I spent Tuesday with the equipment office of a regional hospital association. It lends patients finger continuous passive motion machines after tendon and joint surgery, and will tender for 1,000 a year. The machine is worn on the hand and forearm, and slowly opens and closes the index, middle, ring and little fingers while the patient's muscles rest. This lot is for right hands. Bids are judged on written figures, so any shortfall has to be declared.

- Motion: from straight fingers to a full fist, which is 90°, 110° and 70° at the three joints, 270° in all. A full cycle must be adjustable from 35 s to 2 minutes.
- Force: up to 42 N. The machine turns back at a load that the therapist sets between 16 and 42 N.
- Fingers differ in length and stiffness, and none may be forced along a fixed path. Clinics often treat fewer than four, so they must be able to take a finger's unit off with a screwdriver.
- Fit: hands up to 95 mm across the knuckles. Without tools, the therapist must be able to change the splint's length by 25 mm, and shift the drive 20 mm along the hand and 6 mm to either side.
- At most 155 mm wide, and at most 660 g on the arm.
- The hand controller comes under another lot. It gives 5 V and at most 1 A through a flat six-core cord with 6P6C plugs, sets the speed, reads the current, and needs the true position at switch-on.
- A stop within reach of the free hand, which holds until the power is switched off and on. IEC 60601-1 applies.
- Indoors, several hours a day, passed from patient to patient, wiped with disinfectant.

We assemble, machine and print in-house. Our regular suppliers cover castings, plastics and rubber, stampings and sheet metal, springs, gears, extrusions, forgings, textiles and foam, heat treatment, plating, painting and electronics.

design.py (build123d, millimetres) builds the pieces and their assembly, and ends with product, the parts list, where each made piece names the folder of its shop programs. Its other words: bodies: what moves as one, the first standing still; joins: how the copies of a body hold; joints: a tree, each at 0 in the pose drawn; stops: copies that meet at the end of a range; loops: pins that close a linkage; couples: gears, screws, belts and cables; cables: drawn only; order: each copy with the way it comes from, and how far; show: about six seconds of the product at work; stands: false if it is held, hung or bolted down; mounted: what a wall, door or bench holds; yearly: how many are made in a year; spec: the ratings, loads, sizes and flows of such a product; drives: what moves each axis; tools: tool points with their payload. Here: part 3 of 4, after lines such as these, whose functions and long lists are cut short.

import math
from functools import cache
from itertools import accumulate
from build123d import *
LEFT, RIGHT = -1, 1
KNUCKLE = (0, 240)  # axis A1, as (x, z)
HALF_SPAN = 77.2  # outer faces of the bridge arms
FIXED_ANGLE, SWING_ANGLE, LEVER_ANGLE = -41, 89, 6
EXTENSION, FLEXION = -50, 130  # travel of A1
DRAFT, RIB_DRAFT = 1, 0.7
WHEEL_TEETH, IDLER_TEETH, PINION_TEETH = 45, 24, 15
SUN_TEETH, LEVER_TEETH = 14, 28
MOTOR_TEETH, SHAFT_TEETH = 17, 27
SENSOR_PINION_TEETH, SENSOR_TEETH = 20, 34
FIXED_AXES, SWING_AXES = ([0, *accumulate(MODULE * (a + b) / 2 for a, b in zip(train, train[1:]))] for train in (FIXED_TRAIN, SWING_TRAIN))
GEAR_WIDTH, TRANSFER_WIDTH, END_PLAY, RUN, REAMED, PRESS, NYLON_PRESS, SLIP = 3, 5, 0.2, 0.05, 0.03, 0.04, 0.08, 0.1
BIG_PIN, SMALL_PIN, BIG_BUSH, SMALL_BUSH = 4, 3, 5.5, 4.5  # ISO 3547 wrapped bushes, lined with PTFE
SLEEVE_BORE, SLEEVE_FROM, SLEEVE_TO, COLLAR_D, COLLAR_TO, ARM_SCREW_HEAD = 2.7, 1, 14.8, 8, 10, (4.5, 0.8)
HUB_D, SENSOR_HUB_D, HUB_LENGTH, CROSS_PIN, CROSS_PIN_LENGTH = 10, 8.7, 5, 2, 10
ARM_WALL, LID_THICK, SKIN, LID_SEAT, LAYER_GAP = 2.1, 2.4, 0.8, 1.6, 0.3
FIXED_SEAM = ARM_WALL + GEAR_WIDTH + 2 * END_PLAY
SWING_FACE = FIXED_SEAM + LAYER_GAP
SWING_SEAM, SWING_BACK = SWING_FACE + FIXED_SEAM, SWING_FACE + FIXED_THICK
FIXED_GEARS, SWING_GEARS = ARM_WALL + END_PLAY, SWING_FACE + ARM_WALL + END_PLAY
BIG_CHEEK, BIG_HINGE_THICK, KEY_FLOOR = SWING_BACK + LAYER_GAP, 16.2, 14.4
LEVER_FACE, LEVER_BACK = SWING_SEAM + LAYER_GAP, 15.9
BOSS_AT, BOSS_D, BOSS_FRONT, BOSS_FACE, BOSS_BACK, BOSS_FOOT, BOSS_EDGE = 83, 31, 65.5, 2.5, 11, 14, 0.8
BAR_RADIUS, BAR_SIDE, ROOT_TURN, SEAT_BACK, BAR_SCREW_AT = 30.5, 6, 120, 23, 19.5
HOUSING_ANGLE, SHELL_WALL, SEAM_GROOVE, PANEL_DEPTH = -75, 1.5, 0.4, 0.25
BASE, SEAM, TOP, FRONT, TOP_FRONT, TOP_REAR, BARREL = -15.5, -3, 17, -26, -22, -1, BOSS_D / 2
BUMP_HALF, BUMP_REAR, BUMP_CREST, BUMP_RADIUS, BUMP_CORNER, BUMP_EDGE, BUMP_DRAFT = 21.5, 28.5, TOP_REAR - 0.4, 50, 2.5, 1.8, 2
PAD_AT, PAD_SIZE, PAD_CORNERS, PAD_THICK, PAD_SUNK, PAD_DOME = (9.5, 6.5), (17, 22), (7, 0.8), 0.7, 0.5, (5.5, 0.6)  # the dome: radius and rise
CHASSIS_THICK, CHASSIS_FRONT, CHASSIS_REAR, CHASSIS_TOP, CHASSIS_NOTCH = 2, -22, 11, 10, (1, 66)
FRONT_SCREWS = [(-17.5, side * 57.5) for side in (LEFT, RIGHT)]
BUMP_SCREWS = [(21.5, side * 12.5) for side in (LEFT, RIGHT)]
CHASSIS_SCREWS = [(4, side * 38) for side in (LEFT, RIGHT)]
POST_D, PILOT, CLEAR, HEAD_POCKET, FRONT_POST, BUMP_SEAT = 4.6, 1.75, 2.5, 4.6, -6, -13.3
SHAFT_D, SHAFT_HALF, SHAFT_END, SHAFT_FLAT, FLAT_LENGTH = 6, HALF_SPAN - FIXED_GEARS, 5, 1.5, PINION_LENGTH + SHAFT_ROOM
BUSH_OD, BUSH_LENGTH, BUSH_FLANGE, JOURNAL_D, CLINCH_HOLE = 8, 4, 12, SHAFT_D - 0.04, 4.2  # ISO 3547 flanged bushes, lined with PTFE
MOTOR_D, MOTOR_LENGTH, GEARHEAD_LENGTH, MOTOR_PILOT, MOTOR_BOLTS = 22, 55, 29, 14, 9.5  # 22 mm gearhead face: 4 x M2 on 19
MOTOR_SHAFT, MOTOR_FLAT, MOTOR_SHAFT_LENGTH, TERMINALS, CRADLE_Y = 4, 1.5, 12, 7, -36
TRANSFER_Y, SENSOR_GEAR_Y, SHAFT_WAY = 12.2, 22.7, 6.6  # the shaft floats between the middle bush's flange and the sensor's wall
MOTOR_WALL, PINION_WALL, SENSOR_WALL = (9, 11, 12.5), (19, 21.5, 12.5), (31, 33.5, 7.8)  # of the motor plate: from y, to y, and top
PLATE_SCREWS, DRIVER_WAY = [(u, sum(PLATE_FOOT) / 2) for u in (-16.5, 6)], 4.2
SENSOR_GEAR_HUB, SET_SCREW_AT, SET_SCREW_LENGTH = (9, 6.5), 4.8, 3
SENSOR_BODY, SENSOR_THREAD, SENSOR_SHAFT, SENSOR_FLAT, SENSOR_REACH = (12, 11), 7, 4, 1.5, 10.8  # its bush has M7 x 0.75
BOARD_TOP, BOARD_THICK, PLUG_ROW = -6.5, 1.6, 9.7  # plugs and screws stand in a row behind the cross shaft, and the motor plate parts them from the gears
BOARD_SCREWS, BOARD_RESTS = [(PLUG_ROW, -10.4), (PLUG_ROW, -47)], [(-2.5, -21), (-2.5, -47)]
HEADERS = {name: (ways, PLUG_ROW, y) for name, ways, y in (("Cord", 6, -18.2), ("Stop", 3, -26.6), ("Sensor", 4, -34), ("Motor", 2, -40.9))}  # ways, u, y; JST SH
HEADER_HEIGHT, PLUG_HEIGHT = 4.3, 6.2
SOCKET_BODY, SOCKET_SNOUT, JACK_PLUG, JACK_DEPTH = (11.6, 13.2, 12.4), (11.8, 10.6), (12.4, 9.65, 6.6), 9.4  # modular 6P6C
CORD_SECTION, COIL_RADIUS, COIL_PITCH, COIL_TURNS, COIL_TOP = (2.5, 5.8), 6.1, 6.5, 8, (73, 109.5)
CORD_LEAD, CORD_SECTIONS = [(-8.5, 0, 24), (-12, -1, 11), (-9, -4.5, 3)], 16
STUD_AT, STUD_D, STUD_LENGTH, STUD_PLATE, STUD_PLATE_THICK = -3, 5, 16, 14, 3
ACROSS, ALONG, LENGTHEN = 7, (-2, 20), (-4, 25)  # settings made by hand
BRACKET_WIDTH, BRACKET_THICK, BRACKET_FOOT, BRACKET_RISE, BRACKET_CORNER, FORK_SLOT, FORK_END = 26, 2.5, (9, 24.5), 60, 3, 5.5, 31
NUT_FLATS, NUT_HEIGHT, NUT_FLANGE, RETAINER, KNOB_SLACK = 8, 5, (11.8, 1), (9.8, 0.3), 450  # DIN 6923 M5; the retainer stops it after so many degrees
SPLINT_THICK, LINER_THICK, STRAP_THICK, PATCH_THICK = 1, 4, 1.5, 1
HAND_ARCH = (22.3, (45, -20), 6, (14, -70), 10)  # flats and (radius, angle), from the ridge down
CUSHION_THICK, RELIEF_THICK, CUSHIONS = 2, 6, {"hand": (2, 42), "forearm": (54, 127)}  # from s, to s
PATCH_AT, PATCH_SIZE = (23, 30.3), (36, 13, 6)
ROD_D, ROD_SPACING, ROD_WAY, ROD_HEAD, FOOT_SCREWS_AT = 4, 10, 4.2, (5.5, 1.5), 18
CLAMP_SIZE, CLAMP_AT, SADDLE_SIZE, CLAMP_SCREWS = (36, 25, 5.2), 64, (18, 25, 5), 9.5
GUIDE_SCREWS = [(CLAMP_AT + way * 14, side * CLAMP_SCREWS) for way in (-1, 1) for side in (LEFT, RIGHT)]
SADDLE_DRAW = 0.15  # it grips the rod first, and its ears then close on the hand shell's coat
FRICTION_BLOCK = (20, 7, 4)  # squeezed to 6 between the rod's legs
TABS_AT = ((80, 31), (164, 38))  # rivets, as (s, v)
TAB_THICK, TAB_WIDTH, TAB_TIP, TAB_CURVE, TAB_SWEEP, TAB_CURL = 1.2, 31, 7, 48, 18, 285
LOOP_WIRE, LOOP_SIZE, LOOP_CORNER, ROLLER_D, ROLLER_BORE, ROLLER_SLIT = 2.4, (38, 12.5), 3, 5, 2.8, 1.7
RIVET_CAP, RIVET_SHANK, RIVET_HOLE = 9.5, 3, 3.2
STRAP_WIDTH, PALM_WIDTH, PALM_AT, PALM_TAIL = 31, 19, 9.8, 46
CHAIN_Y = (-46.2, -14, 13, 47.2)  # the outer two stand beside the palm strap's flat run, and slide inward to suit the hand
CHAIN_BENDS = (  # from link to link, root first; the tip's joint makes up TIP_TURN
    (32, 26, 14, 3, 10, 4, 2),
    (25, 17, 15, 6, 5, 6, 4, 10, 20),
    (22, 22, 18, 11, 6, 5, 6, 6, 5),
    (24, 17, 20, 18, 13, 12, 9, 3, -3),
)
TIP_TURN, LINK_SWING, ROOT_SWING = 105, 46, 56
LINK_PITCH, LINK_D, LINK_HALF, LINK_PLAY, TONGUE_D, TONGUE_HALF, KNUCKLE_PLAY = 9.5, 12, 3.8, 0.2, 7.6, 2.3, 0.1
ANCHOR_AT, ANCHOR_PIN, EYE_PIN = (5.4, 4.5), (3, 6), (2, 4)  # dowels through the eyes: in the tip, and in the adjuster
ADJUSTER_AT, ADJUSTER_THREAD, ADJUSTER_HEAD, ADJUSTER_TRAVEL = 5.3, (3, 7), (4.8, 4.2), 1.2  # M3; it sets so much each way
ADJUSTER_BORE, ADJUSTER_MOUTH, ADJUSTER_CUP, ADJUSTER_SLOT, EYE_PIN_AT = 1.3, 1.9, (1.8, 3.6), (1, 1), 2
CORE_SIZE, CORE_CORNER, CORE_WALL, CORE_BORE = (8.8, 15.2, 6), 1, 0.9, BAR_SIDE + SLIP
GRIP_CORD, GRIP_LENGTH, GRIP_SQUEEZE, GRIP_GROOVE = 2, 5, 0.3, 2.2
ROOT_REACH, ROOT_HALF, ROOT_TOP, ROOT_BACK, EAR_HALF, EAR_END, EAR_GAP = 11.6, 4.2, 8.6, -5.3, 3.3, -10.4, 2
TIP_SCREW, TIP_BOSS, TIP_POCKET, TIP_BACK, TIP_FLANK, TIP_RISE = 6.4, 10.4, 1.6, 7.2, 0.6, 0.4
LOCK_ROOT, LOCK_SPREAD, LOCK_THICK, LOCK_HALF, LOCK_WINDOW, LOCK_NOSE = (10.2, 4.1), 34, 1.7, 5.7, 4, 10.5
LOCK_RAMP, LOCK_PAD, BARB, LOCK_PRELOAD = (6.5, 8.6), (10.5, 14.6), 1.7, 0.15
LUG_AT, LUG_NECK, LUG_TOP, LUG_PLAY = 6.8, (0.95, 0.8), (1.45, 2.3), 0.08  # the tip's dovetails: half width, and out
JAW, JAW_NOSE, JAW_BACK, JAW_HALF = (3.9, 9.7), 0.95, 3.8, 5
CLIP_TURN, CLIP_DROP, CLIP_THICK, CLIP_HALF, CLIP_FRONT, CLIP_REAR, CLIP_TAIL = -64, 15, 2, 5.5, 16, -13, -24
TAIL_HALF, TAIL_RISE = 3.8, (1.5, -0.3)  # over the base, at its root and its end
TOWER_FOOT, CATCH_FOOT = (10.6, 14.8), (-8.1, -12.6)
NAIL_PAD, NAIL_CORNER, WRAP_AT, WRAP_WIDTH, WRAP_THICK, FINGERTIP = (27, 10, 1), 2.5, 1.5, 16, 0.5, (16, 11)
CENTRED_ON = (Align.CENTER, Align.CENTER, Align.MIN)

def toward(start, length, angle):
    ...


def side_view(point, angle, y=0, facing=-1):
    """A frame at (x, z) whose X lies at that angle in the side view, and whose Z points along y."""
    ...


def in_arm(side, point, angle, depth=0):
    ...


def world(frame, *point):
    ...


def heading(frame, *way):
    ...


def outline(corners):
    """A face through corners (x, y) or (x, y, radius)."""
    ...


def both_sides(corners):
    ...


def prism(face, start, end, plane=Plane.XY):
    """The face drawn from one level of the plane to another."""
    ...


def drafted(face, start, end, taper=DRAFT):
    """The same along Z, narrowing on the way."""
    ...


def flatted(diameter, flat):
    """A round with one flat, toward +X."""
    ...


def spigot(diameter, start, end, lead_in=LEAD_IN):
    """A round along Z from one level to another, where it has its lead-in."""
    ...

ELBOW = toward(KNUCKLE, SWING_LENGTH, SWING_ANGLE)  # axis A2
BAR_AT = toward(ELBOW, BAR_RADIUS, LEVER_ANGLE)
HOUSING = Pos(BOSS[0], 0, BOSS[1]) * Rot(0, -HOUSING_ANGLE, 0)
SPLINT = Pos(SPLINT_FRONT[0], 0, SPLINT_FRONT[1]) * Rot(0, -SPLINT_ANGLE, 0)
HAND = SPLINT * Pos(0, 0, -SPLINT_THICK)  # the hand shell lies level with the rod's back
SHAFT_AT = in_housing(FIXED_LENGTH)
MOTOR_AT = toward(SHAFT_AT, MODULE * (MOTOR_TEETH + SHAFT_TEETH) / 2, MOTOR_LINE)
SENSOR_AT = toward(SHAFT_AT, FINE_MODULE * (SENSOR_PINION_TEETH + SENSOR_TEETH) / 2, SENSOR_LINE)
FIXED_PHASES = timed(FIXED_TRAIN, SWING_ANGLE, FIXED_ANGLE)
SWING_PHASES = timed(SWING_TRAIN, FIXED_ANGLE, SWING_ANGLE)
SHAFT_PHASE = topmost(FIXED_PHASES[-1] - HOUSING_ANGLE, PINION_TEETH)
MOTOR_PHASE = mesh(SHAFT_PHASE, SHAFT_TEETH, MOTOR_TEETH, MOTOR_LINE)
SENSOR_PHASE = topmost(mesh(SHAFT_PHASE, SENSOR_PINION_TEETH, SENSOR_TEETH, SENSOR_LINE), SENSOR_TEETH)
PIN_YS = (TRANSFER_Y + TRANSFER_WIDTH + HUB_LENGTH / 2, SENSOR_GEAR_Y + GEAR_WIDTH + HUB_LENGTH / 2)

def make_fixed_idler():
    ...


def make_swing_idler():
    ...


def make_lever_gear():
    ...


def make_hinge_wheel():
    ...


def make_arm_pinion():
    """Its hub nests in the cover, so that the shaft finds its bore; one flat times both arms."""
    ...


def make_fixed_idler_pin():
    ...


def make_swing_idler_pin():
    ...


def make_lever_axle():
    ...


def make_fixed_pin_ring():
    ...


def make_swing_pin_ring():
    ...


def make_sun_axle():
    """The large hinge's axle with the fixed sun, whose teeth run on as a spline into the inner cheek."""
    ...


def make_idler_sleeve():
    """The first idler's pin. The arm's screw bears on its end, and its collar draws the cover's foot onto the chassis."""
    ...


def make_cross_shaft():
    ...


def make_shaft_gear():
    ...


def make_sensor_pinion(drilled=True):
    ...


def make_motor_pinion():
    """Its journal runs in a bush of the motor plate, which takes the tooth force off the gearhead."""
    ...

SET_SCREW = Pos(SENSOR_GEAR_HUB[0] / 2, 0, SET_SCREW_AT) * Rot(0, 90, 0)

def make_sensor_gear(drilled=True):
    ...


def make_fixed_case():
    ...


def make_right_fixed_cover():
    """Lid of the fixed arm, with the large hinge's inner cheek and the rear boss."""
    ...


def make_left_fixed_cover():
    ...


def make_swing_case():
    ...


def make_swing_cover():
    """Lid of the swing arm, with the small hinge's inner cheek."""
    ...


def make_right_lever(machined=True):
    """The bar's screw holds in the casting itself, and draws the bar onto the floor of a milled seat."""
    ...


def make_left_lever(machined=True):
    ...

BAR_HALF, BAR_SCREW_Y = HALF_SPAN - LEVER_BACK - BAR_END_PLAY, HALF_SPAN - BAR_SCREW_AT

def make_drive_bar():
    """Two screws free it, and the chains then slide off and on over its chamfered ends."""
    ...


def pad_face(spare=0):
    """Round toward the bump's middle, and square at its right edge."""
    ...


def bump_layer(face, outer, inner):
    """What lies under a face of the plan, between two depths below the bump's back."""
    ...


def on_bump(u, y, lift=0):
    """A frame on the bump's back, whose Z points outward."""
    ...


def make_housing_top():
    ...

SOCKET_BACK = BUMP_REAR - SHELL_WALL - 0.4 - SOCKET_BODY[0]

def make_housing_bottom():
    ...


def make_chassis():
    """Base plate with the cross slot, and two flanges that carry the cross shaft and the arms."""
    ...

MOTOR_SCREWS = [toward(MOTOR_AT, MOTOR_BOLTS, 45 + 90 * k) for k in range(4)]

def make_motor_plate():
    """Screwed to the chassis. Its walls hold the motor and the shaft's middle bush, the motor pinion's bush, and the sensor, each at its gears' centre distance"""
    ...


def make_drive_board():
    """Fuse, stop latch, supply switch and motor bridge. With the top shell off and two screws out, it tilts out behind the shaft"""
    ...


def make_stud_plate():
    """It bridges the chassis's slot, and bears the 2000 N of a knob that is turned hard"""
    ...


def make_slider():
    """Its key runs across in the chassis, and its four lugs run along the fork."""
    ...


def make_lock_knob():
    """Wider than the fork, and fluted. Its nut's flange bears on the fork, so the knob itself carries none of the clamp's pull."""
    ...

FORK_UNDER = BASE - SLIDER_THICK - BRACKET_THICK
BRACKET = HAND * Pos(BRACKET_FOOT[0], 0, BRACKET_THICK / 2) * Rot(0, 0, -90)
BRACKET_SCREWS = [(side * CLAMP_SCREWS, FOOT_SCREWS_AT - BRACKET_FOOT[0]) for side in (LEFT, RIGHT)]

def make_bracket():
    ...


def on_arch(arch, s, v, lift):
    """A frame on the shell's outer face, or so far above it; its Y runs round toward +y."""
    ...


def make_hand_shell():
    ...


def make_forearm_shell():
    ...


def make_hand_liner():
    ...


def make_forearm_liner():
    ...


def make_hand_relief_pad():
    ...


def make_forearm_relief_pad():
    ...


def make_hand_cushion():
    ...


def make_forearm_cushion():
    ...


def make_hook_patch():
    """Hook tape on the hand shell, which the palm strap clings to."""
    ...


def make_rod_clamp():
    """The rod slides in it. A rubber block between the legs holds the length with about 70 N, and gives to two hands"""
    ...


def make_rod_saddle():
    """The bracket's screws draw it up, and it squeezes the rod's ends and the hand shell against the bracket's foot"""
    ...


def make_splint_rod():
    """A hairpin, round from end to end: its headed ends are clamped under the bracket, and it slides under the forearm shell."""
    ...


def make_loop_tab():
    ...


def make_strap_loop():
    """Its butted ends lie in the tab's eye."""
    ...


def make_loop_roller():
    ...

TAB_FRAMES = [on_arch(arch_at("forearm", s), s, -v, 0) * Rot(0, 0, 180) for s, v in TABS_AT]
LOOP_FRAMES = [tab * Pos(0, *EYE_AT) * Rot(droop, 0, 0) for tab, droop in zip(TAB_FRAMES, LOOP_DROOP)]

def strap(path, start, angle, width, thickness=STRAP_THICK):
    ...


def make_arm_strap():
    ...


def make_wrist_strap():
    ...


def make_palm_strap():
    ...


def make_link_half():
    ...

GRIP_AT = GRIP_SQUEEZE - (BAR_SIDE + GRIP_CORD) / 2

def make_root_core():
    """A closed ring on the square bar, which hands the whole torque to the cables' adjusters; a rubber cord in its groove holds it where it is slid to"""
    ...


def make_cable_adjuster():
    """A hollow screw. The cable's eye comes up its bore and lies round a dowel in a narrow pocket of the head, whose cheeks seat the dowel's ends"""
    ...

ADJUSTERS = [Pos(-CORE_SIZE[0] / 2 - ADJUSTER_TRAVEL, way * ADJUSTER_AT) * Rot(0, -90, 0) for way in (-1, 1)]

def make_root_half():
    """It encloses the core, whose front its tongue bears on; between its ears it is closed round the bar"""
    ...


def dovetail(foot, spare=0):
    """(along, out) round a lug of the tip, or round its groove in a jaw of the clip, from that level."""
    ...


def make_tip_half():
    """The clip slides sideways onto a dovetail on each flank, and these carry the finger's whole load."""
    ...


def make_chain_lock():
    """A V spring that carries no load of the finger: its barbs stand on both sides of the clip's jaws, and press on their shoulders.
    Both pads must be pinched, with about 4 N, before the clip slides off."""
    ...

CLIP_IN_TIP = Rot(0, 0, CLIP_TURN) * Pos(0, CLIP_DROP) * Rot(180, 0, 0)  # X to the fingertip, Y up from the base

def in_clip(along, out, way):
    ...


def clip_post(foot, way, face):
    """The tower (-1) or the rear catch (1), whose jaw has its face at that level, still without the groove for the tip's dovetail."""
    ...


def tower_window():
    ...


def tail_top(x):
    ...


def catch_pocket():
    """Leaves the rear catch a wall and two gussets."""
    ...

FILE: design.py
def make_finger_clip():
    """A chain turns it with a couple: its nose bears on the nail in flexion, and its tapered tail on the finger in extension. Its sole is flat"""
    base = prism(outline(both_sides([(CLIP_FRONT, CLIP_HALF, 2.5), (CLIP_REAR, CLIP_HALF, 0.5), (CLIP_REAR, TAIL_HALF), (CLIP_TAIL, TAIL_HALF, 3)])), -2, 2, Plane.XZ)
    side = outline([(CLIP_FRONT + 1, -CLIP_THICK), (CLIP_FRONT + 1, 0), (CATCH_FOOT[0] - 1, 0), (CATCH_FOOT[0] - 1, TAIL_RISE[0]), (CLIP_REAR, TAIL_RISE[0]),
                    (CLIP_TAIL - 1, tail_top(CLIP_TAIL - 1)), (CLIP_TAIL - 1, -CLIP_THICK)])
    with BuildPart() as clip:
        for way in (-1, 1):
            add(drafted(side, 0, way * (CLIP_HALF + 1), RIB_DRAFT) & base)
            for foot, leg in ((TOWER_FOOT, -1), (CATCH_FOOT, 1)):
                add([drafted(clip_post(foot, leg, face), 0, way * half, 0.5) for face, half in ((JAW_NOSE, LOCK_WINDOW - 0.15), (BARB - LOCK_PRELOAD, JAW_HALF))])
        for way in (-1, 1):
            for leg in (-1, 1):
                add(drafted(outline([in_clip(*at, leg) for at in dovetail(0, LUG_PLAY)]), 0, way * CLIP_HALF, -0.5), mode=Mode.SUBTRACT)
        add([tower_window(), catch_pocket()], mode=Mode.SUBTRACT)
    return clip.part


def make_nail_pad():
    with BuildPart() as pad:
        with BuildSketch():
            RectangleRounded(*NAIL_PAD[:2], NAIL_CORNER)
        extrude(amount=NAIL_PAD[2])
    return pad.part


def wrap_path():
    """Over the clip's base and right round the fingertip, and then on its own back as far as the finger's pad; on a fingertip of 17 x 13 it still laps by 30."""
    wide, high, layer = FINGERTIP[0] + WRAP_THICK, FINGERTIP[1] + NAIL_PAD[2] + CLIP_THICK + WRAP_THICK, WRAP_THICK + RUN
    shoulder, belly = wide / 2 - CLIP_HALF, wide / 2 - 1
    top, side, under = 2 * CLIP_HALF, high - shoulder - belly, wide - 2 * belly
    first = (top, (shoulder, -90), side, (belly, -90), under, (belly, -90), side + layer, (shoulder, -90))
    return (*first, top, (shoulder + layer, -90), side, (belly + layer, -90), under), (-CLIP_HALF, WRAP_THICK / 2), 0


def make_finger_wrap():
    return strap(*wrap_path(), WRAP_WIDTH, WRAP_THICK)


def chain_frames(chain):
    """Root, links and tip of one chain."""
    frames = [side_view(BAR_AT, LEVER_ANGLE + ROOT_TURN, CHAIN_Y[chain])]
    for k, bend in enumerate((*CHAIN_BENDS[chain], TIP_TURN - sum(CHAIN_BENDS[chain]))):
        frames.append(frames[-1] * Pos(LINK_PITCH if k else ROOT_REACH, 0) * Rot(0, 0, bend))
    return frames


CHAINS = [chain_frames(chain) for chain in range(4)]
CLIPS = [frames[-1] * CLIP_IN_TIP for frames in CHAINS]
HALVES = (Rot(180, 0, 0), Pos())


# ---------------------------------------------------------------- bought parts

def cross_recess(diameter, depth):
    """The Phillips recess, from z = 0 down."""
    with BuildPart() as recess:
        with PolarLocations(0, 2, 0, 180):
            Box(diameter, diameter / 5, 2 * depth)
        with Locations((0, 0, -depth)):
            Cone(diameter / 5, diameter / 2, depth, align=CENTRED_ON, mode=Mode.INTERSECT)
    return recess.part


def pan_screw(diameter, length, head, height, point=0):
    with BuildPart() as screw:
        Cylinder(head / 2, height, align=CENTRED_ON)
        fillet(screw.edges().sort_by(Axis.Z)[-1], 0.5 * height)
        with Locations((0, 0, -length)):
            Cylinder(diameter / 2, length, align=CENTRED_ON)
        chamfer(screw.edges().sort_by(Axis.Z)[0], point or 0.12 * diameter)
        with Locations((0, 0, height)):
            add(cross_recess(0.55 * head, 0.6 * height), mode=Mode.SUBTRACT)
    return screw.part


def countersunk_screw(diameter, length, head):
    """ISO 7046; the cone's rim lies on z = 0."""
    with BuildPart() as screw:
        with BuildSketch(Plane.XZ):
            Polygon((0, 0.2), (head / 2 - 0.3, 0.2), (head / 2, 0), (diameter / 2, (diameter - head) / 2), (diameter / 2, 0.3 - length), (diameter / 2 - 0.3, -length), (0, -length), align=None)
        revolve(axis=Axis.Z)
        with Locations((0, 0, 0.2)):
            add(cross_recess(0.58 * head, 0.25 * head), mode=Mode.SUBTRACT)
    return screw.part


def nut(diameter, flats, height):
    with BuildPart() as hexagon:
        with BuildSketch():
            RegularPolygon(flats / 2, 6, major_radius=False)
            Circle(diameter / 2, mode=Mode.SUBTRACT)
        extrude(amount=height)
    return hexagon.part


def wafer_screw(diameter, length, head, height):
    with BuildPart() as screw:
        add([spigot(head, 0, height, 0.15), spigot(diameter, 0, -length)])
        with Locations((0, 0, height)):
            add(cross_recess(0.55 * head, 1.2), mode=Mode.SUBTRACT)
    return screw.part


def make_knob_nut():
    with BuildPart() as flanged:
        add([nut(STUD_D, NUT_FLATS, NUT_HEIGHT), tube(NUT_FLANGE[0], STUD_D, 0, NUT_FLANGE[1])])
    return flanged.part


def make_friction_block():
    with BuildPart() as block:
        Box(*FRICTION_BLOCK)
    return block.part


def tube(outside, bore, start, end):
    with BuildPart() as ring:
        with BuildSketch(Plane.XY.offset(start)):
            Circle(outside / 2)
            Circle(bore / 2, mode=Mode.SUBTRACT)
        extrude(amount=end - start)
    return ring.part


def make_shaft_bush():
    with BuildPart() as bush:
        add([tube(BUSH_OD + PRESS, SHAFT_D, 1 - BUSH_LENGTH, 0), tube(BUSH_FLANGE, SHAFT_D, 0, 1)])
        chamfer(bush.edges().group_by(Axis.Z)[0].sort_by(SortBy.RADIUS)[-1], 0.3)
    return bush.part


def make_clinch_nut():
    with BuildPart() as clinch:
        add([tube(CLINCH_HOLE, 2.5, -0.9, 0), tube(6.3, 2.5, 0, 1.5)])
    return clinch.part


def make_clamp_stud():
    with BuildPart() as stud:
        Cylinder(STUD_D / 2, STUD_LENGTH, align=CENTRED_ON)
        chamfer(stud.edges().sort_by(Axis.Z)[-1], 0.6)
    return stud.part


def slotted_pin(diameter, length):
    """ISO 8752."""
    with BuildPart() as pin:
        Cylinder(diameter / 2, length)
        chamfer(pin.edges().filter_by(GeomType.CIRCLE), diameter / 10)
        Hole(0.3 * diameter)
        with Locations((0, -diameter / 2)):
            Box(0.12 * diameter, diameter, length, mode=Mode.SUBTRACT)
    return pin.part


def dowel(diameter, length):
    with BuildPart() as pin:
        Cylinder(diameter / 2, length)
        chamfer(pin.edges().filter_by(GeomType.CIRCLE), 0.15)
    return pin.part


def make_grip_cord():
    with BuildPart() as cord:
        Cylinder(GRIP_CORD / 2, GRIP_LENGTH)
    return cord.part


def make_set_screw():
    with BuildPart() as screw:
        Cylinder(1, SET_SCREW_LENGTH, align=(Align.CENTER, Align.CENTER, Align.MAX))
        chamfer(screw.edges().sort_by(Axis.Z)[0], 0.25)
        with BuildSketch():
            RegularPolygon(0.45, 6, major_radius=False)
        extrude(amount=-1.2, mode=Mode.SUBTRACT)
    return screw.part


def make_gearmotor():
    with BuildPart() as motor:
        with Locations((0, 0, -MOTOR_LENGTH)):
            Cylinder(MOTOR_D / 2, MOTOR_LENGTH, align=CENTRED_ON)
            chamfer(motor.edges().filter_by(GeomType.CIRCLE), 0.4)
            Cylinder(3, 3)  # rear bearing
            with GridLocations(0, 2 * TERMINALS, 1, 2):
                Box(2, 0.5, 5)
        add(tube(MOTOR_D + 1, MOTOR_D - 0.8, -GEARHEAD_LENGTH - 0.5, -GEARHEAD_LENGTH), mode=Mode.SUBTRACT)  # joint of gearhead and can
        Cylinder((MOTOR_PILOT - 0.02) / 2, 1.5, align=CENTRED_ON)
        with PolarLocations(MOTOR_BOLTS, 4, 45):
            Hole(1, 4)
        with Locations((0, 0, 1.5)):
            Hole(MOTOR_SHAFT / 2 + 0.03, 7.5)
    return motor.part


def make_gearmotor_shaft():
    with BuildPart() as shaft:
        with Locations((0, 0, -5.9)):
            Cylinder(MOTOR_SHAFT / 2, 5.9 + TRANSFER_Y - MOTOR_WALL[0], align=CENTRED_ON)
        extrude(flatted(MOTOR_SHAFT, MOTOR_FLAT), MOTOR_SHAFT_LENGTH)
    return shaft.part


def make_position_sensor():
    """A magnetic angle sensor without contacts or end stops; its shaft points to -Z."""
    with BuildPart() as sensor:
        add([spigot(SENSOR_BODY[0], 0, SENSOR_BODY[1], 0.5), spigot(SENSOR_THREAD, 0, SENSOR_WALL[0] - SENSOR_WALL[1])])
        with Locations((0, 0, 5)):
            Hole((SENSOR_SHAFT + RUN) / 2, SENSOR_REACH)
    return sensor.part


def make_sensor_shaft():
    with BuildPart() as shaft:
        add(spigot(SENSOR_SHAFT, SENSOR_WALL[0] - SENSOR_WALL[1] - 0.3, 4.9))
        extrude(flatted(SENSOR_SHAFT, SENSOR_FLAT), -SENSOR_REACH)
    return shaft.part


def header(ways):
    with BuildPart() as shroud:
        Box(2.9, ways + 2, HEADER_HEIGHT, align=CENTRED_ON)
        with Locations((0.15, 0, 1.2)):
            Box(2, ways + 1, HEADER_HEIGHT, align=CENTRED_ON, mode=Mode.SUBTRACT)
    return shroud.part


def header_plug(ways):
    with BuildPart() as plug:
        with Locations((0.15, 0, 1.2)):
            Box(2, ways + 1, HEADER_HEIGHT - 1.2, align=CENTRED_ON)
        with Locations((0, 0, HEADER_HEIGHT)):
            Box(2.8, ways + 2, PLUG_HEIGHT - HEADER_HEIGHT, align=CENTRED_ON)
    return plug.part

def make_cord_socket():
    with BuildPart() as socket:
        with Locations((SOCKET_BACK + SOCKET_BODY[0] / 2, 0)):
            Box(*SOCKET_BODY)
        with Locations((BUMP_REAR - 2, 0)):
            Box(4, *SOCKET_SNOUT)
        with Locations((BUMP_REAR, 0, -1)):
            Box(2 * JACK_DEPTH, *JACK_PLUG[1:], mode=Mode.SUBTRACT)
            with Locations((0, 0, JACK_PLUG[2] / 2)):
                Box(2 * JACK_DEPTH, 3.4, 4.4, mode=Mode.SUBTRACT)  # the latch's way
    return socket.part


def make_coiled_cord():
    """Six flat cores with a modular plug at each end; the far plug goes into the hand controller."""
    plug = Pos(-COIL_TOP[0], 0, -COIL_TOP[1]) * HOUSING * Pos(BUMP_REAR - JACK_DEPTH + JACK_PLUG[0] / 2, 0, SEAM - 1)
    coil = Edge.make_helix(COIL_PITCH, COIL_PITCH * COIL_TURNS, COIL_RADIUS, lefthand=True).rotate(Axis.X, 180).rotate(Axis.Z, -90)
    lead = Edge.make_spline([world(plug, JACK_PLUG[0] / 2 - 1, 0, 0), *CORD_LEAD, coil @ 0], [heading(plug, 1, 0, 0), coil % 0])
    with BuildSketch() as section:
        RectangleRounded(*CORD_SECTION, 1.1)
    sections = []
    for k in range(CORD_SECTIONS + 1):
        share, along = k / CORD_SECTIONS, lead % (k / CORD_SECTIONS)
        twist = min(max(2 * share - 1, 0), 1)  # flat side toward -x at the plug, toward the axis in the coil
        thin = along.cross(Vector(0, -1, 0)).normalized() * (1 - twist) + Vector(0, 1, 0) * twist
        sections.append(Plane(lead @ share, x_dir=(thin - along * thin.dot(along)).normalized(), z_dir=along) * section.face())
    with BuildPart() as end:
        loft(sections)
        with Locations(plug):
            Box(*JACK_PLUG)
            with Locations((1, 0, JACK_PLUG[2] / 2 + 0.9)):
                Box(JACK_PLUG[0] - 2, 3.2, 1.8)  # latch
    with BuildPart() as cord:
        sweep(sections[-1], coil, is_frenet=True)
        add([end.part, end.part.rotate(Axis((0, 0, -COIL_PITCH * COIL_TURNS / 2), (0, 1, 0)), 180)])
    return cord.part


def make_stop_pad():
    """A membrane, which lies to the bump's curve."""
    radius, rise = PAD_DOME
    with BuildPart() as dome:
        with BuildSketch(Plane.XZ):
            with BuildLine():
                cap = TangentArc((0, rise), (radius, -PAD_SUNK), tangent=(1, 0))
                Polyline(cap @ 1, (0, -PAD_SUNK), cap @ 0)
            make_face()
        revolve(axis=Axis.Z)
    with BuildPart() as pad:
        add([bump_layer(pad_face(), PAD_SUNK - PAD_THICK, PAD_SUNK), on_bump(*PAD_AT, PAD_THICK - PAD_SUNK) * dome.part])
    return pad.part


RIVET_GRIP = TAB_THICK + SPLINT_THICK + 0.25


def make_rivet_post():
    with BuildPart() as rivet:
        with Locations((0, 0, TAB_THICK - RIVET_GRIP - 0.8)):
            Cylinder(3.7, 0.8, align=CENTRED_ON)
            Cylinder(RIVET_SHANK / 2, RIVET_GRIP + 1.8, align=CENTRED_ON)
    return rivet.part


def make_rivet_cap():
    with BuildPart() as cap:
        with Locations((0, 0, TAB_THICK)):
            Cylinder(RIVET_CAP / 2, 1.5, align=CENTRED_ON)
            fillet(cap.edges().sort_by(Axis.Z)[-1], 1)
            Cylinder(RIVET_SHANK / 2, 1, align=CENTRED_ON, mode=Mode.SUBTRACT)
    return cap.part


# ---------------------------------------------------------------- assembly

SIDES = (LEFT, RIGHT)
OVER = Rot(180, 0, 0)


def fixed_axis(k):
    return toward(KNUCKLE, FIXED_AXES[k], FIXED_ANGLE)


def swing_axis(k):
    return toward(KNUCKLE, SWING_AXES[k], SWING_ANGLE)


def across_housing(point, angle, y):
    """A frame in the housing whose Z points along +y."""
    return HOUSING * side_view(point, angle, y, 1)


BAR = side_view(BAR_AT, LEVER_ANGLE + ROOT_TURN)
STUD = HOUSING * Pos(STUD_AT, 0)
MOTOR = across_housing(MOTOR_AT, 0, MOTOR_WALL[0])
RETAINER_AT = FORK_UNDER - NUT_HEIGHT - 0.8 * KNOB_SLACK / 360
ON_BOARD = {name: HOUSING * Pos(u, y, BOARD_TOP) for name, (ways, u, y) in HEADERS.items()}

if __name__ == "__main__":
    fixed_case, swing_case, swing_cover = make_fixed_case(), make_swing_case(), make_swing_cover()
    wheel, fixed_idler, arm_pinion, sleeve = make_hinge_wheel(), make_fixed_idler(), make_arm_pinion(), make_idler_sleeve()
    sun_axle, swing_idler, lever_gear = make_sun_axle(), make_swing_idler(), make_lever_gear()
    big_pin, small_pin, lever_axle = make_fixed_idler_pin(), make_swing_idler_pin(), make_lever_axle()
    big_ring, small_ring = make_fixed_pin_ring(), make_swing_pin_ring()
    hinge_screw, bar_screw, bracket_screw = (countersunk_screw(*size) for size in ((3, 6, 5.6), (2.5, 10, 4.7), (3, 8, 5.6)))
    motor_screw, plate_screw, arm_screw = countersunk_screw(2, 5, 3.8), countersunk_screw(2.5, 6, 4.7), wafer_screw(2.5, 18, *ARM_SCREW_HEAD)
    long_screw, short_screw = (pan_screw(2.2, length, 4.2, 1.8, 0.9) for length in (16, 6.5))
    tip_screw, guide_screw = pan_screw(2, 6, 4, 1.6), pan_screw(3, 6, 5.6, 2.4)
    bush, clinch_nut, spring_pin = make_shaft_bush(), make_clinch_nut(), slotted_pin(CROSS_PIN, CROSS_PIN_LENGTH)
    idler_bush, swing_bush = tube(BIG_BUSH + PRESS, BIG_PIN, 0, GEAR_WIDTH), tube(SMALL_BUSH + PRESS, SMALL_PIN, 0, GEAR_WIDTH)
    link, root, tip, lock, clip = make_link_half(), make_root_half(), make_tip_half(), make_chain_lock(), make_finger_clip()
    core, adjuster, eye_pin, anchor_pin = make_root_core(), make_cable_adjuster(), dowel(*EYE_PIN), dowel(*ANCHOR_PIN)
    grip_cord, tip_nut, nail_pad, wrap = make_grip_cord(), nut(2, 4, 1.6), make_nail_pad(), make_finger_wrap()
    patch, tab, loop, roller = make_hook_patch(), make_loop_tab(), make_strap_loop(), make_loop_roller()
    rivet_post, rivet_cap = make_rivet_post(), make_rivet_cap()

    assembly = Compound(children=[
        SPLINT * make_forearm_shell(),  # Forearm shell-1
        SPLINT * make_forearm_liner(),  # Forearm liner-1
        HAND * make_hand_shell(),  # Hand shell-1
        HAND * make_hand_liner(),  # Hand liner-1
        SPLINT * make_forearm_relief_pad(),  # Forearm relief pad-1
        HAND * make_hand_relief_pad(),  # Hand relief pad-1
        SPLINT * Pos(sum(CUSHIONS["forearm"]) / 2, 0) * make_forearm_cushion(),  # Forearm cushion-1
        HAND * Pos(sum(CUSHIONS["hand"]) / 2, 0) * make_hand_cushion(),  # Hand cushion-1
        *[HAND * on_arch(HAND_ARCH, PATCH_AT[0], side * PATCH_AT[1], 0) * patch for side in SIDES],  # Hook patch
        SPLINT * Pos(CLAMP_AT, 0, -SPLINT_THICK) * make_rod_clamp(),  # Rod clamp-1
        SPLINT * Pos(0, 0, -SPLINT_THICK - ROD_D / 2) * make_splint_rod(),  # Splint rod-1
        SPLINT * Pos(CLAMP_AT, 0, -SPLINT_THICK - FRICTION_BLOCK[2] / 2) * make_friction_block(),  # Friction block-1
        *[SPLINT * Pos(*at) * guide_screw for at in GUIDE_SCREWS],  # Guide screw
        *[SPLINT * frame * tab for frame in TAB_FRAMES],  # Loop tab
        *[SPLINT * frame * rivet_post for frame in TAB_FRAMES],  # Rivet post
        *[SPLINT * frame * rivet_cap for frame in TAB_FRAMES],  # Rivet cap
        *[SPLINT * frame * loop for frame in LOOP_FRAMES],  # Strap loop
        *[SPLINT * frame * Pos(0, LOOP_SIZE[1]) * Rot(0, 90, 0) * roller for frame in LOOP_FRAMES],  # Loop roller
        SPLINT * Pos(TABS_AT[0][0], 0) * make_wrist_strap(),  # Wrist strap-1
        SPLINT * Pos(TABS_AT[1][0], 0) * make_arm_strap(),  # Arm strap-1
        HAND * Pos(PALM_AT, 0) * make_palm_strap(),  # Palm strap-1
        BRACKET * make_bracket(),  # Bracket-1
        *[BRACKET * Pos(x, y, BRACKET_THICK / 2) * bracket_screw for x, y in BRACKET_SCREWS],  # Bracket screw
        HAND * Pos(FOOT_SCREWS_AT, 0, -SPLINT_THICK - SADDLE_DRAW) * make_rod_saddle(),  # Rod saddle-1

        STUD * Pos(0, 0, BASE) * make_slider(),  # Slider-1
        STUD * Pos(0, 0, BASE + CHASSIS_THICK) * make_stud_plate(),  # Stud plate-1
        STUD * Pos(0, 0, BASE + CHASSIS_THICK + STUD_PLATE_THICK) * OVER * make_clamp_stud(),  # Clamp stud-1
        STUD * Pos(0, 0, FORK_UNDER) * OVER * make_lock_knob(),  # Lock knob-1
        STUD * Pos(0, 0, FORK_UNDER) * OVER * make_knob_nut(),  # Knob nut-1
        STUD * Pos(0, 0, RETAINER_AT) * OVER * tube(RETAINER[0], STUD_D - 0.2, 0, RETAINER[1]),  # Knob retainer-1

        HOUSING * make_chassis(),  # Chassis-1
        HOUSING * make_housing_bottom(),  # Housing bottom-1
        HOUSING * make_housing_top(),  # Housing top-1
        *[HOUSING * Pos(u, y, w) * OVER * long_screw for posts, w in ((FRONT_SCREWS, BASE), (BUMP_SCREWS, BUMP_SEAT)) for u, y in posts],  # Housing screw
        *[HOUSING * Pos(u, y, BASE) * OVER * short_screw for u, y in CHASSIS_SCREWS],  # Chassis screw
        *[in_arm(side, fixed_axis(-2), 0, BOSS_FOOT + CHASSIS_THICK) * clinch_nut for side in SIDES],  # Clinch nut
        *[in_arm(side, fixed_axis(-1), 0, BOSS_FOOT) * OVER * bush for side in SIDES],  # Shaft bush
        across_housing(SHAFT_AT, 0, MOTOR_WALL[1]) * bush,  # Shaft bush-3
        across_housing(MOTOR_AT, 0, PINION_WALL[0]) * OVER * bush,  # Shaft bush-4
        HOUSING * make_motor_plate(),  # Motor plate-1
        *[HOUSING * Pos(u, y, BASE + 0.2) * OVER * plate_screw for u, y in PLATE_SCREWS],  # Plate screw
        MOTOR * make_gearmotor(),  # Gearmotor-1
        across_housing(MOTOR_AT, MOTOR_PHASE, MOTOR_WALL[0]) * make_gearmotor_shaft(),  # Gearmotor shaft-1
        *[across_housing(at, 0, MOTOR_WALL[1]) * motor_screw for at in MOTOR_SCREWS],  # Motor screw
        across_housing(MOTOR_AT, MOTOR_PHASE, TRANSFER_Y) * make_motor_pinion(),  # Motor pinion-1
        across_housing(SHAFT_AT, SHAFT_PHASE, 0) * make_cross_shaft(),  # Cross shaft-1
        across_housing(SHAFT_AT, SHAFT_PHASE, TRANSFER_Y) * make_shaft_gear(),  # Shaft gear-1
        across_housing(SHAFT_AT, SHAFT_PHASE, SENSOR_GEAR_Y) * make_sensor_pinion(),  # Sensor pinion-1
        *[across_housing(SHAFT_AT, SHAFT_PHASE, y) * Rot(0, 90, 0) * spring_pin for y in PIN_YS],  # Spring pin
        across_housing(SENSOR_AT, SENSOR_PHASE, SENSOR_GEAR_Y) * make_sensor_gear(),  # Sensor gear-1
        across_housing(SENSOR_AT, SENSOR_PHASE, SENSOR_GEAR_Y) * SET_SCREW * make_set_screw(),  # Set screw-1
        across_housing(SENSOR_AT, 0, SENSOR_WALL[1]) * make_position_sensor(),  # Position sensor-1
        across_housing(SENSOR_AT, SENSOR_PHASE, SENSOR_WALL[1]) * make_sensor_shaft(),  # Sensor shaft-1
        HOUSING * Pos(0, 0, BOARD_TOP - BOARD_THICK) * make_drive_board(),  # Drive board-1
        *[HOUSING * Pos(u, y, BOARD_TOP) * short_screw for u, y in BOARD_SCREWS],  # Board screw
        ON_BOARD["Cord"] * header(6),  # Cord header-1
        ON_BOARD["Cord"] * header_plug(6),  # Cord lead plug-1
        ON_BOARD["Motor"] * header(2),  # Motor header-1
        ON_BOARD["Motor"] * header_plug(2),  # Motor lead plug-1
        ON_BOARD["Stop"] * header(3),  # Stop header-1
        ON_BOARD["Stop"] * header_plug(3),  # Stop lead plug-1
        ON_BOARD["Sensor"] * header(4),  # Sensor header-1
        ON_BOARD["Sensor"] * header_plug(4),  # Sensor lead plug-1
        HOUSING * Pos(0, 0, SEAM) * make_cord_socket(),  # Cord socket-1
        Pos(COIL_TOP[0], 0, COIL_TOP[1]) * make_coiled_cord(),  # Coiled cord-1
        HOUSING * make_stop_pad(),  # Stop pad-1

        *[in_arm(side, KNUCKLE, FIXED_ANGLE) * fixed_case for side in SIDES],  # Fixed case
        in_arm(LEFT, KNUCKLE, FIXED_ANGLE) * make_left_fixed_cover(),  # Left fixed cover-1
        in_arm(RIGHT, KNUCKLE, FIXED_ANGLE) * make_right_fixed_cover(),  # Right fixed cover-1
        *[in_arm(side, fixed_axis(k), 0, SKIN) * big_pin for side in SIDES for k in (1, 2, 3)],  # Fixed idler pin
        *[in_arm(side, fixed_axis(k), 0, FIXED_SEAM) * big_ring for side in SIDES for k in (1, 2, 3)],  # Fixed pin ring
        *[in_arm(side, fixed_axis(4), 0) * sleeve for side in SIDES],  # Idler sleeve
        *[in_arm(side, fixed_axis(k), FIXED_PHASES[k], FIXED_GEARS) * fixed_idler for side in SIDES for k in (1, 2, 3, 4)],  # Fixed idler
        *[in_arm(side, fixed_axis(k), 0, FIXED_GEARS) * idler_bush for side in SIDES for k in (1, 2, 3, 4)],  # Idler bush
        *[in_arm(side, fixed_axis(5), HOUSING_ANGLE + SHAFT_PHASE, FIXED_GEARS) * arm_pinion for side in SIDES],  # Arm pinion
        *[in_arm(side, fixed_axis(4), 0, SLEEVE_FROM) * OVER * arm_screw for side in SIDES],  # Arm screw
        *[in_arm(side, KNUCKLE, FIXED_ANGLE) * sun_axle for side in SIDES],  # Sun axle
        *[in_arm(side, KNUCKLE, 30, BIG_HINGE_THICK - 0.2) * hinge_screw for side in SIDES],  # Hinge screw
        *[in_arm(side, KNUCKLE, SWING_ANGLE, FIXED_GEARS) * wheel for side in SIDES],  # Hinge wheel
        *[in_arm(side, KNUCKLE, SWING_ANGLE) * swing_case for side in SIDES],  # Swing case
        *[in_arm(side, KNUCKLE, SWING_ANGLE) * swing_cover for side in SIDES],  # Swing cover
        *[in_arm(side, swing_axis(k), 0, SWING_FACE + SKIN) * small_pin for side in SIDES for k in (1, 2, 3, 4)],  # Swing idler pin
        *[in_arm(side, swing_axis(k), 0, SWING_SEAM) * small_ring for side in SIDES for k in (1, 2, 3, 4)],  # Swing pin ring
        *[in_arm(side, swing_axis(k), SWING_PHASES[k], SWING_GEARS) * swing_idler for side in SIDES for k in (1, 2, 3, 4)],  # Swing idler
        *[in_arm(side, swing_axis(k), 0, SWING_GEARS) * swing_bush for side in SIDES for k in (1, 2, 3, 4)],  # Swing idler bush
        *[in_arm(side, ELBOW, 0, SWING_FACE + SKIN) * lever_axle for side in SIDES],  # Lever axle
        *[in_arm(side, ELBOW, SWING_PHASES[5], SWING_GEARS) * lever_gear for side in SIDES],  # Lever gear
        in_arm(LEFT, ELBOW, LEVER_ANGLE) * make_left_lever(),  # Left lever-1
        in_arm(RIGHT, ELBOW, LEVER_ANGLE) * make_right_lever(),  # Right lever-1
        BAR * make_drive_bar(),  # Drive bar-1
        *[BAR * Pos(0, -BAR_SIDE / 2, -side * BAR_SCREW_Y) * Rot(90, 0, 0) * bar_screw for side in SIDES],  # Bar screw

        *[CHAINS[0][0] * half * root for half in HALVES],  # Blue root half
        *[frames[0] * half * root for frames in CHAINS[1:] for half in HALVES],  # Black root half
        *[frame * half * link for frames in CHAINS for frame in frames[1:-1] for half in HALVES],  # Link half
        *[CHAINS[0][-1] * half * tip for half in HALVES],  # Blue tip half
        *[frames[-1] * half * tip for frames in CHAINS[1:] for half in HALVES],  # Black tip half
        *[frames[0] * core for frames in CHAINS],  # Root core
        *[frames[0] * Pos(GRIP_AT, 0) * grip_cord for frames in CHAINS],  # Grip cord
        *[frames[0] * place * adjuster for frames in CHAINS for place in ADJUSTERS],  # Cable adjuster
        *[frames[0] * place * Pos(0, 0, EYE_PIN_AT) * Rot(0, 90, 0) * eye_pin for frames in CHAINS for place in ADJUSTERS],  # Eye pin
        *[frames[-1] * Pos(ANCHOR_AT[0], way * ANCHOR_AT[1]) * anchor_pin for frames in CHAINS for way in (-1, 1)],  # Anchor pin
        *[frames[-1] * Pos(TIP_SCREW, 0, LINK_HALF - TIP_POCKET) * tip_screw for frames in CHAINS],  # Tip screw
        *[frames[-1] * Pos(TIP_SCREW, 0, TIP_POCKET - LINK_HALF) * Rot(180, 0, 30) * tip_nut for frames in CHAINS],  # Tip nut
        *[frames[-1] * lock for frames in CHAINS],  # Chain lock
        *[frame * clip for frame in CLIPS],  # Finger clip
        *[frame * Pos((CLIP_FRONT + CLIP_REAR) / 2, -CLIP_THICK) * Rot(90, 0, 0) * nail_pad for frame in CLIPS],  # Nail pad
        *[frame * Pos(WRAP_AT, 0) * Rot(-90, 0, 0) * wrap for frame in CLIPS],  # Finger wrap
    ])


# ---------------------------------------------------------------- the product

def copies(name, first=1, last=None):
    return [f"{name}-{k}" for k in range(first, (last or first) + 1)]


def made(folder, material, finish, **more):
    return {"folder": folder, "material": material, "finish": finish, **more}


def thread(male, diameter, pitch, start, end, at=(0, 0)):
    return {"male": male, "d": diameter, "pitch": pitch, "from": [*at, start], "to": [*at, end]}


def cross_head(diameter, pitch, length, finish):
    return {"bought": f"countersunk cross-head screw ISO 7046 M{diameter}x{length}", "material": "steel", "finish": finish, "threads": [thread(True, diameter, pitch, -0.5 * diameter, -length)]}


def hinge(name, on, point, y=0, **more):
    return {"name": name, "type": "hinge", "on": on, "moves": name, "at": [point[0], y, point[1]], "axis": [0, -1, 0], **more}


def geared(follower, driver, ratio, follower_copy, driver_copy):
    return {"follows": follower, "drive": driver, "ratio": ratio, "between": [follower_copy, driver_copy]}


def put(names, way, travel, **more):
    return {"put": [names] if isinstance(names, str) else names, "from": list(way), "travel": travel, **more}


def lead(diameter, finish, *points):
    return {"d": diameter, "finish": finish, "through": [["housing", world(HOUSING, *at), heading(HOUSING, *way)] for at, way in points]}


def side_view_of(point):
    x, _, z = world(HOUSING, point[0], 0, point[1])
    return x, z


ACETAL, NYLON, GEAR_STEEL, CASE_STEEL = "acetal (POM)", "PA6-GF30", "alloy steel 42CrMo4", "case-hardening steel 16MnCr5"
WHITE, BLACK, BLUE = "#f2f2ee plastic", "#121212 plastic", "#1f55c4 plastic"
PLUS_Y, MINUS_Y = (0, 1, 0), (0, -1, 0)
UP, DOWN, BACK = (heading(HOUSING, *way) for way in ((0, 0, 1), (0, 0, -1), (1, 0, 0)))
OUT, IN, TO_ELBOW = (heading(SPLINT, *way) for way in ((0, 0, 1), (0, 0, -1), (1, 0, 0)))
ARMS = (("left", LEFT, 1), ("right", RIGHT, 2))
FINGERS = ("index", "middle", "ring", "little")
REVERSING_LOAD = 42  # N, the highest setting
GEARMOTOR = "coreless planetary gear motor 22 mm, 5 V 0.9 A, 9.5 rpm, 2 N m"
ANGLE_SENSOR = "contactless magnetic angle sensor 12 mm, 360 deg, 12 bit PWM, 5 V 20 mA, M7 bush, D shaft 4"
LINED = {"material": "mild steel strip with sintered bronze and PTFE lining", "finish": "tin-plated steel"}

pieces = {
    "Forearm shell": made("forearm_shell", "aluminium 5052-H32", "white paint"),
    "Hand shell": made("hand_shell", "aluminium 5052-H32", "white paint"),
    "Forearm liner": made("forearm_liner", "foam", "#5d6480 fabric"),
    "Hand liner": made("hand_liner", "foam", "#8d9bcb fabric"),
    "Forearm relief pad": made("forearm_relief_pad", "foam", "#5d6480 fabric"),
    "Hand relief pad": made("hand_relief_pad", "foam", "#8d9bcb fabric"),
    "Forearm cushion": made("forearm_cushion", "foam", "#5d6480 fabric"),
    "Hand cushion": made("hand_cushion", "foam", "#8d9bcb fabric"),
    "Hook patch": made("hook_patch", "fabric", "white fabric"),
    "Wrist strap": made("wrist_strap", "fabric", "white fabric"),
    "Arm strap": made("arm_strap", "fabric", "white fabric"),
    "Palm strap": made("palm_strap", "fabric", "white fabric"),
    "Rod clamp": made("rod_clamp", "aluminium 6063-T6", "aluminium"),
    "Rod saddle": made("rod_saddle", "aluminium 6063-T6", "aluminium"),
    "Friction block": made("friction_block", "rubber NBR", "black rubber"),
    "Splint rod": made("splint_rod", "bolt steel 23MnB4", "nickel"),
    "Loop tab": made("loop_tab", "PC", WHITE),
    "Strap loop": made("strap_loop", "cold-heading steel C10C", "nickel"),
    "Loop roller": made("loop_roller", "PP", WHITE),
    "Bracket": made("bracket", "steel C45", "white paint"),
    "Slider": made("slider", NYLON, WHITE),
    "Stud plate": made("stud_plate", "mild steel S235", "zinc steel"),
    "Lock knob": made("lock_knob", NYLON, WHITE),
    "Chassis": made("chassis", "aluminium 6061-T4", "aluminium"),  # bent so, then aged to T6 in an oven
    "Housing bottom": made("housing_bottom", "ABS V0", WHITE),
    "Housing top": made("housing_top", "ABS V0", WHITE),
    "Motor plate": made("motor_plate", "aluminium 6063-T6", "aluminium"),
    "Motor pinion": made("motor_pinion", GEAR_STEEL, "steel"),
    "Shaft gear": made("shaft_gear", GEAR_STEEL, "steel"),
    "Cross shaft": made("cross_shaft", "stainless steel 303", "stainless steel"),
    "Sensor pinion": made("sensor_pinion", "PA6", BLACK),
    "Sensor gear": made("sensor_gear", ACETAL, WHITE),
    "Drive board": made("drive_board", "FR4", "green"),
    "Fixed case": made("fixed_case", NYLON, BLACK),
    "Left fixed cover": made("left_fixed_cover", NYLON, BLACK),
    "Right fixed cover": made("right_fixed_cover", NYLON, BLACK),
    "Swing case": made("swing_case", NYLON, BLACK),
    "Swing cover": made("swing_cover", NYLON, BLACK),
    "Left lever": made("left_lever", "aluminium A380", "#121212 paint"),
    "Right lever": made("right_lever", "aluminium A380", "#121212 paint"),
    "Arm pinion": made("arm_pinion", GEAR_STEEL, "steel"),
    "Fixed idler": made("fixed_idler", CASE_STEEL, "steel"),
    "Hinge wheel": made("hinge_wheel", GEAR_STEEL, "steel"),
    "Fixed idler pin": made("fixed_idler_pin", "bolt steel 23MnB4", "steel"),
    "Swing idler pin": made("swing_idler_pin", "bolt steel 23MnB4", "steel"),
    "Fixed pin ring": made("fixed_pin_ring", "aluminium 6061-T6", "aluminium"),
    "Swing pin ring": made("swing_pin_ring", "aluminium 6061-T6", "aluminium"),
    "Lever axle": made("lever_axle", "bolt steel 23MnB4", "steel"),
    "Idler sleeve": made("idler_sleeve", "steel C45", "steel"),
    "Sun axle": made("sun_axle", CASE_STEEL, "steel"),
    "Swing idler": made("swing_idler", CASE_STEEL, "steel"),
    "Lever gear": made("lever_gear", GEAR_STEEL, "steel"),
    "Drive bar": made("drive_bar", "aluminium 6061-T6", "#141414 anodised"),
    "Blue root half": made("root_half", NYLON, BLUE),
    "Black root half": made("root_half", NYLON, BLACK),
    "Root core": made("root_core", "aluminium 6061-T6", "#141414 anodised",
                      threads=[{"male": False, "d": ADJUSTER_THREAD[0], "pitch": 0.5, "from": [-CORE_SIZE[0] / 2, way * ADJUSTER_AT, 0], "to": [CORE_SIZE[0] / 2, way * ADJUSTER_AT, 0]} for way in (-1, 1)]),
    "Cable adjuster": made("cable_adjuster", "steel C45", "blackened steel", threads=[thread(True, ADJUSTER_THREAD[0], 0.5, -1, -ADJUSTER_THREAD[1])]),
    "Link half": made("link_half", ACETAL, WHITE),
    "Blue tip half": made("tip_half", NYLON, BLUE),
    "Black tip half": made("tip_half", NYLON, BLACK),
    "Chain lock": made("chain_lock", ACETAL, WHITE, flexible=True),
    "Finger clip": made("finger_clip", NYLON, WHITE),
    "Nail pad": made("nail_pad", "foam", "white foam"),
    "Finger wrap": made("finger_wrap", "fabric", "#a8682c fabric"),
    # The machine screws, the set screw and the cable adjusters go in with threadlocker; the two bar screws, which the user undoes, go in dry.
    "Guide screw": {"bought": "ISO7045 M3x6"},
    "Motor screw": cross_head(2, 0.4, 5, "zinc steel"),
    "Plate screw": cross_head(2.5, 0.45, 6, "zinc steel"),
    "Tip screw": {"bought": "ISO7045 M2x6"},
    "Tip nut": {"bought": "ISO4032 M2"},
    "Housing screw": {"bought": "TAPPING 2.2x16"},
    "Chassis screw": {"bought": "TAPPING 2.2x6.5"},
    "Board screw": {"bought": "TAPPING 2.2x6.5"},
    "Bracket screw": cross_head(3, 0.5, 8, "blackened steel"),
    "Hinge screw": cross_head(3, 0.5, 6, "zinc steel"),
    "Arm screw": {"bought": "wafer-head cross-recess screw M2.5x18, head 4.5 x 0.8", "material": "steel", "finish": "blackened steel", "threads": [thread(True, 2.5, 0.45, -0.9, -18)]},
    "Bar screw": cross_head(2.5, 0.45, 10, "zinc steel"),
    "Clamp stud": {"bought": "STUD M5x16"},
    "Knob nut": {"bought": "flange nut M5, smooth, class 8, zinc plated, DIN 6923", "material": "steel", "finish": "zinc steel", "grams": 2.1, "threads": [thread(False, STUD_D, 0.8, 0, NUT_HEIGHT)]},
    "Knob retainer": {"bought": "push-on retaining washer for M5, 9.8 x 0.3", "material": "spring steel", "finish": "blackened steel", "grams": 0.12, "flexible": True},
    "Clinch nut": {"bought": "CLINCH M2.5"},
    "Set screw": {"bought": "ISO4026 M2x3"},
    "Idler bush": {"bought": "wrapped composite bush 4 x 5.5 x 3", **LINED, "grams": 0.25},
    "Swing idler bush": {"bought": "wrapped composite bush 3 x 4.5 x 3", **LINED, "grams": 0.2},
    "Spring pin": {"bought": "slotted spring pin ISO 8752 2 x 10, heavy duty, 2.82 kN", "material": "spring steel", "finish": "oiled spring steel", "grams": 0.15, "flexible": True},
    "Shaft bush": {"bought": "flanged composite bush 6 x 8 x 4, flange 12", **LINED, "grams": 1.13},
    **{f"{name} pin": {"bought": f"hardened dowel pin ISO 8734 {d} m6 x {length}", "material": "steel", "finish": "steel"} for name, (d, length) in (("Eye", EYE_PIN), ("Anchor", ANCHOR_PIN))},
    "Grip cord": {"bought": "O-ring cord 2 mm, 70 Shore A, cut 5 long", "material": "rubber NBR", "finish": "black rubber"},
    "Rivet post": {"bought": "cap rivet post 3 x 4.5", "material": "brass", "finish": "nickel", "grams": 0.3},
    "Rivet cap": {"bought": "cap rivet cap 9.5", "material": "brass", "finish": "nickel", "grams": 0.3},
    "Gearmotor": {"bought": GEARMOTOR, "material": "steel", "finish": "grey zinc steel", "grams": 110,
                  "threads": [thread(False, 2, 0.4, 0, -4, toward((0, 0), MOTOR_BOLTS, 45 + 90 * k)) for k in range(4)]},
    "Gearmotor shaft": {"bought": GEARMOTOR, "material": "steel", "finish": "steel", "grams": 2},
    "Position sensor": {"bought": ANGLE_SENSOR, "material": "aluminium", "finish": "black anodised", "grams": 4,
                        "threads": [thread(True, SENSOR_THREAD, 0.75, 0, SENSOR_WALL[0] - SENSOR_WALL[1])]},
    "Sensor shaft": {"bought": ANGLE_SENSOR, "material": "stainless steel", "finish": "stainless steel", "grams": 1.2},
    **{f"{name} header": {"bought": f"JST SH header, {ways} ways, top entry, 1 A", "material": "PA6", "finish": "ivory plastic", "grams": 0.15} for name, (ways, _, _) in HEADERS.items()},

    **{f"{name} lead plug": {"bought": f"JST SH keyed plug, {ways} ways, 1 A", "material": "PBT", "finish": "white plastic", "grams": 0.1} for name, (ways, _, _) in HEADERS.items()},
    "Cord socket": {"bought": "modular socket 6P6C with flying leads, 1.5 A", "material": "ABS", "finish": "light grey plastic", "grams": 2},
    "Coiled cord": {"bought": "flat coiled cord, 6 cores, modular 6P6C plugs, 5 V 1.5 A", "material": "PVC", "finish": WHITE, "grams": 13},
    "Stop pad": {"bought": "self-adhesive stop pad, normally closed, with two leads of 140 mm, 24 V 50 mA", "material": "PET", "finish": "#2a9fc0 plastic", "grams": 0.3},
}

bodies = {
    "splint": ["Forearm shell-1"],
    "splint length": ["Hand shell-1", "Hand liner-1", "Hand relief pad-1", "Hand cushion-1", *copies("Hook patch", 1, 2), "Splint rod-1", "Rod saddle-1", "Palm strap-1", "Bracket-1",
                      *copies("Bracket screw", 1, 2)],
    "slider": ["Slider-1", "Stud plate-1", "Clamp stud-1", "Knob retainer-1"],
    "knob": ["Lock knob-1", "Knob nut-1"],
    "housing": ["Chassis-1", "Housing bottom-1", "Housing top-1", "Motor plate-1", "Gearmotor-1", "Position sensor-1", "Drive board-1", "Cord socket-1", "Coiled cord-1", "Stop pad-1",
                "Left fixed cover-1", "Right fixed cover-1", *[f"{name} {part}-1" for name in HEADERS for part in ("header", "lead plug")],
                *[copy for name, count in (("Housing screw", 4), ("Chassis screw", 2), ("Board screw", 2), ("Motor screw", 4), ("Plate screw", 2), ("Clinch nut", 2), ("Shaft bush", 4),
                                           ("Fixed case", 2), ("Fixed idler pin", 6), ("Fixed pin ring", 6), ("Idler sleeve", 2), ("Arm screw", 2), ("Sun axle", 2), ("Hinge screw", 2))
                  for copy in copies(name, 1, count)]],
    "motor": ["Gearmotor shaft-1", "Motor pinion-1"],
    "cross shaft": ["Cross shaft-1", "Shaft gear-1", "Sensor pinion-1", *copies("Spring pin", 1, 2), *copies("Arm pinion", 1, 2)],
    "sensor": ["Sensor gear-1", "Sensor shaft-1", "Set screw-1"],
    "bar": ["Drive bar-1", "Left lever-1", "Right lever-1", *copies("Lever gear", 1, 2), *copies("Bar screw", 1, 2)],
}

LOOSENED = {"knob": 180}
joints = [
    {"name": "splint length", "type": "slide", "on": "splint", "moves": "splint length", "at": world(SPLINT, CLAMP_AT, 0, -SPLINT_THICK - ROD_D / 2), "axis": heading(SPLINT, -1, 0, 0),
     "range": list(LENGTHEN), "holds_by": ["Friction block-1", "Splint rod-1"]},
    {"name": "drive along", "type": "slide", "on": "splint length", "moves": "slider", "at": world(STUD, 0, 0, FORK_UNDER), "axis": BACK, "range": list(ALONG),
     "after": LOOSENED, "comes_out": True, "holds_by": ["Knob nut-1", "Bracket-1"]},
    {"name": "knob", "type": "screw", "on": "slider", "moves": "knob", "at": world(STUD, 0, 0, FORK_UNDER), "axis": DOWN, "pitch": 0.8, "range": [0, KNOB_SLACK]},
    {"name": "drive across", "type": "slide", "on": "slider", "moves": "housing", "at": world(STUD, 0, 0, BASE), "axis": list(PLUS_Y), "range": [-ACROSS, ACROSS],
     "after": LOOSENED, "holds_by": ["Stud plate-1", "Chassis-1"]},
    hinge("motor", "housing", side_view_of(MOTOR_AT), TRANSFER_Y),
    hinge("cross shaft", "housing", fixed_axis(5)),
    hinge("sensor", "housing", side_view_of(SENSOR_AT), SENSOR_WALL[1]),
    hinge("A1", "housing", KNUCKLE, LEFT * (HALF_SPAN - SWING_GEARS), moves="left swing arm", range=[EXTENSION, FLEXION]),
    hinge("A1 right", "housing", KNUCKLE, RIGHT * (HALF_SPAN - SWING_GEARS), moves="right swing arm"),
    hinge("A2", "left swing arm", ELBOW, LEFT * (HALF_SPAN - LEVER_FACE), moves="bar"),
]

couples = [
    geared("cross shaft", "left fixed idler 4", -IDLER_TEETH / PINION_TEETH, "Arm pinion-1", "Fixed idler-4"),
    geared("motor", "cross shaft", -SHAFT_TEETH / MOTOR_TEETH, "Motor pinion-1", "Shaft gear-1"),
    geared("sensor", "cross shaft", -SENSOR_PINION_TEETH / SENSOR_TEETH, "Sensor gear-1", "Sensor pinion-1"),
    geared("left fixed idler 1", "A1", -WHEEL_TEETH / IDLER_TEETH, "Fixed idler-1", "Hinge wheel-1"),
    *[geared(f"left fixed idler {k + 1}", f"left fixed idler {k}", -1, f"Fixed idler-{k + 1}", f"Fixed idler-{k}") for k in (1, 2, 3)],
    geared("right fixed idler 4", "cross shaft", -PINION_TEETH / IDLER_TEETH, "Fixed idler-8", "Arm pinion-2"),
    *[geared(f"right fixed idler {k}", f"right fixed idler {k + 1}", -1, f"Fixed idler-{k + 4}", f"Fixed idler-{k + 5}") for k in (3, 2, 1)],
    geared("A1 right", "right fixed idler 1", -IDLER_TEETH / WHEEL_TEETH, "Hinge wheel-2", "Fixed idler-5"),
    geared("A2", "left swing idler 4", -SUN_TEETH / LEVER_TEETH, "Lever gear-1", "Swing idler-4"),
]
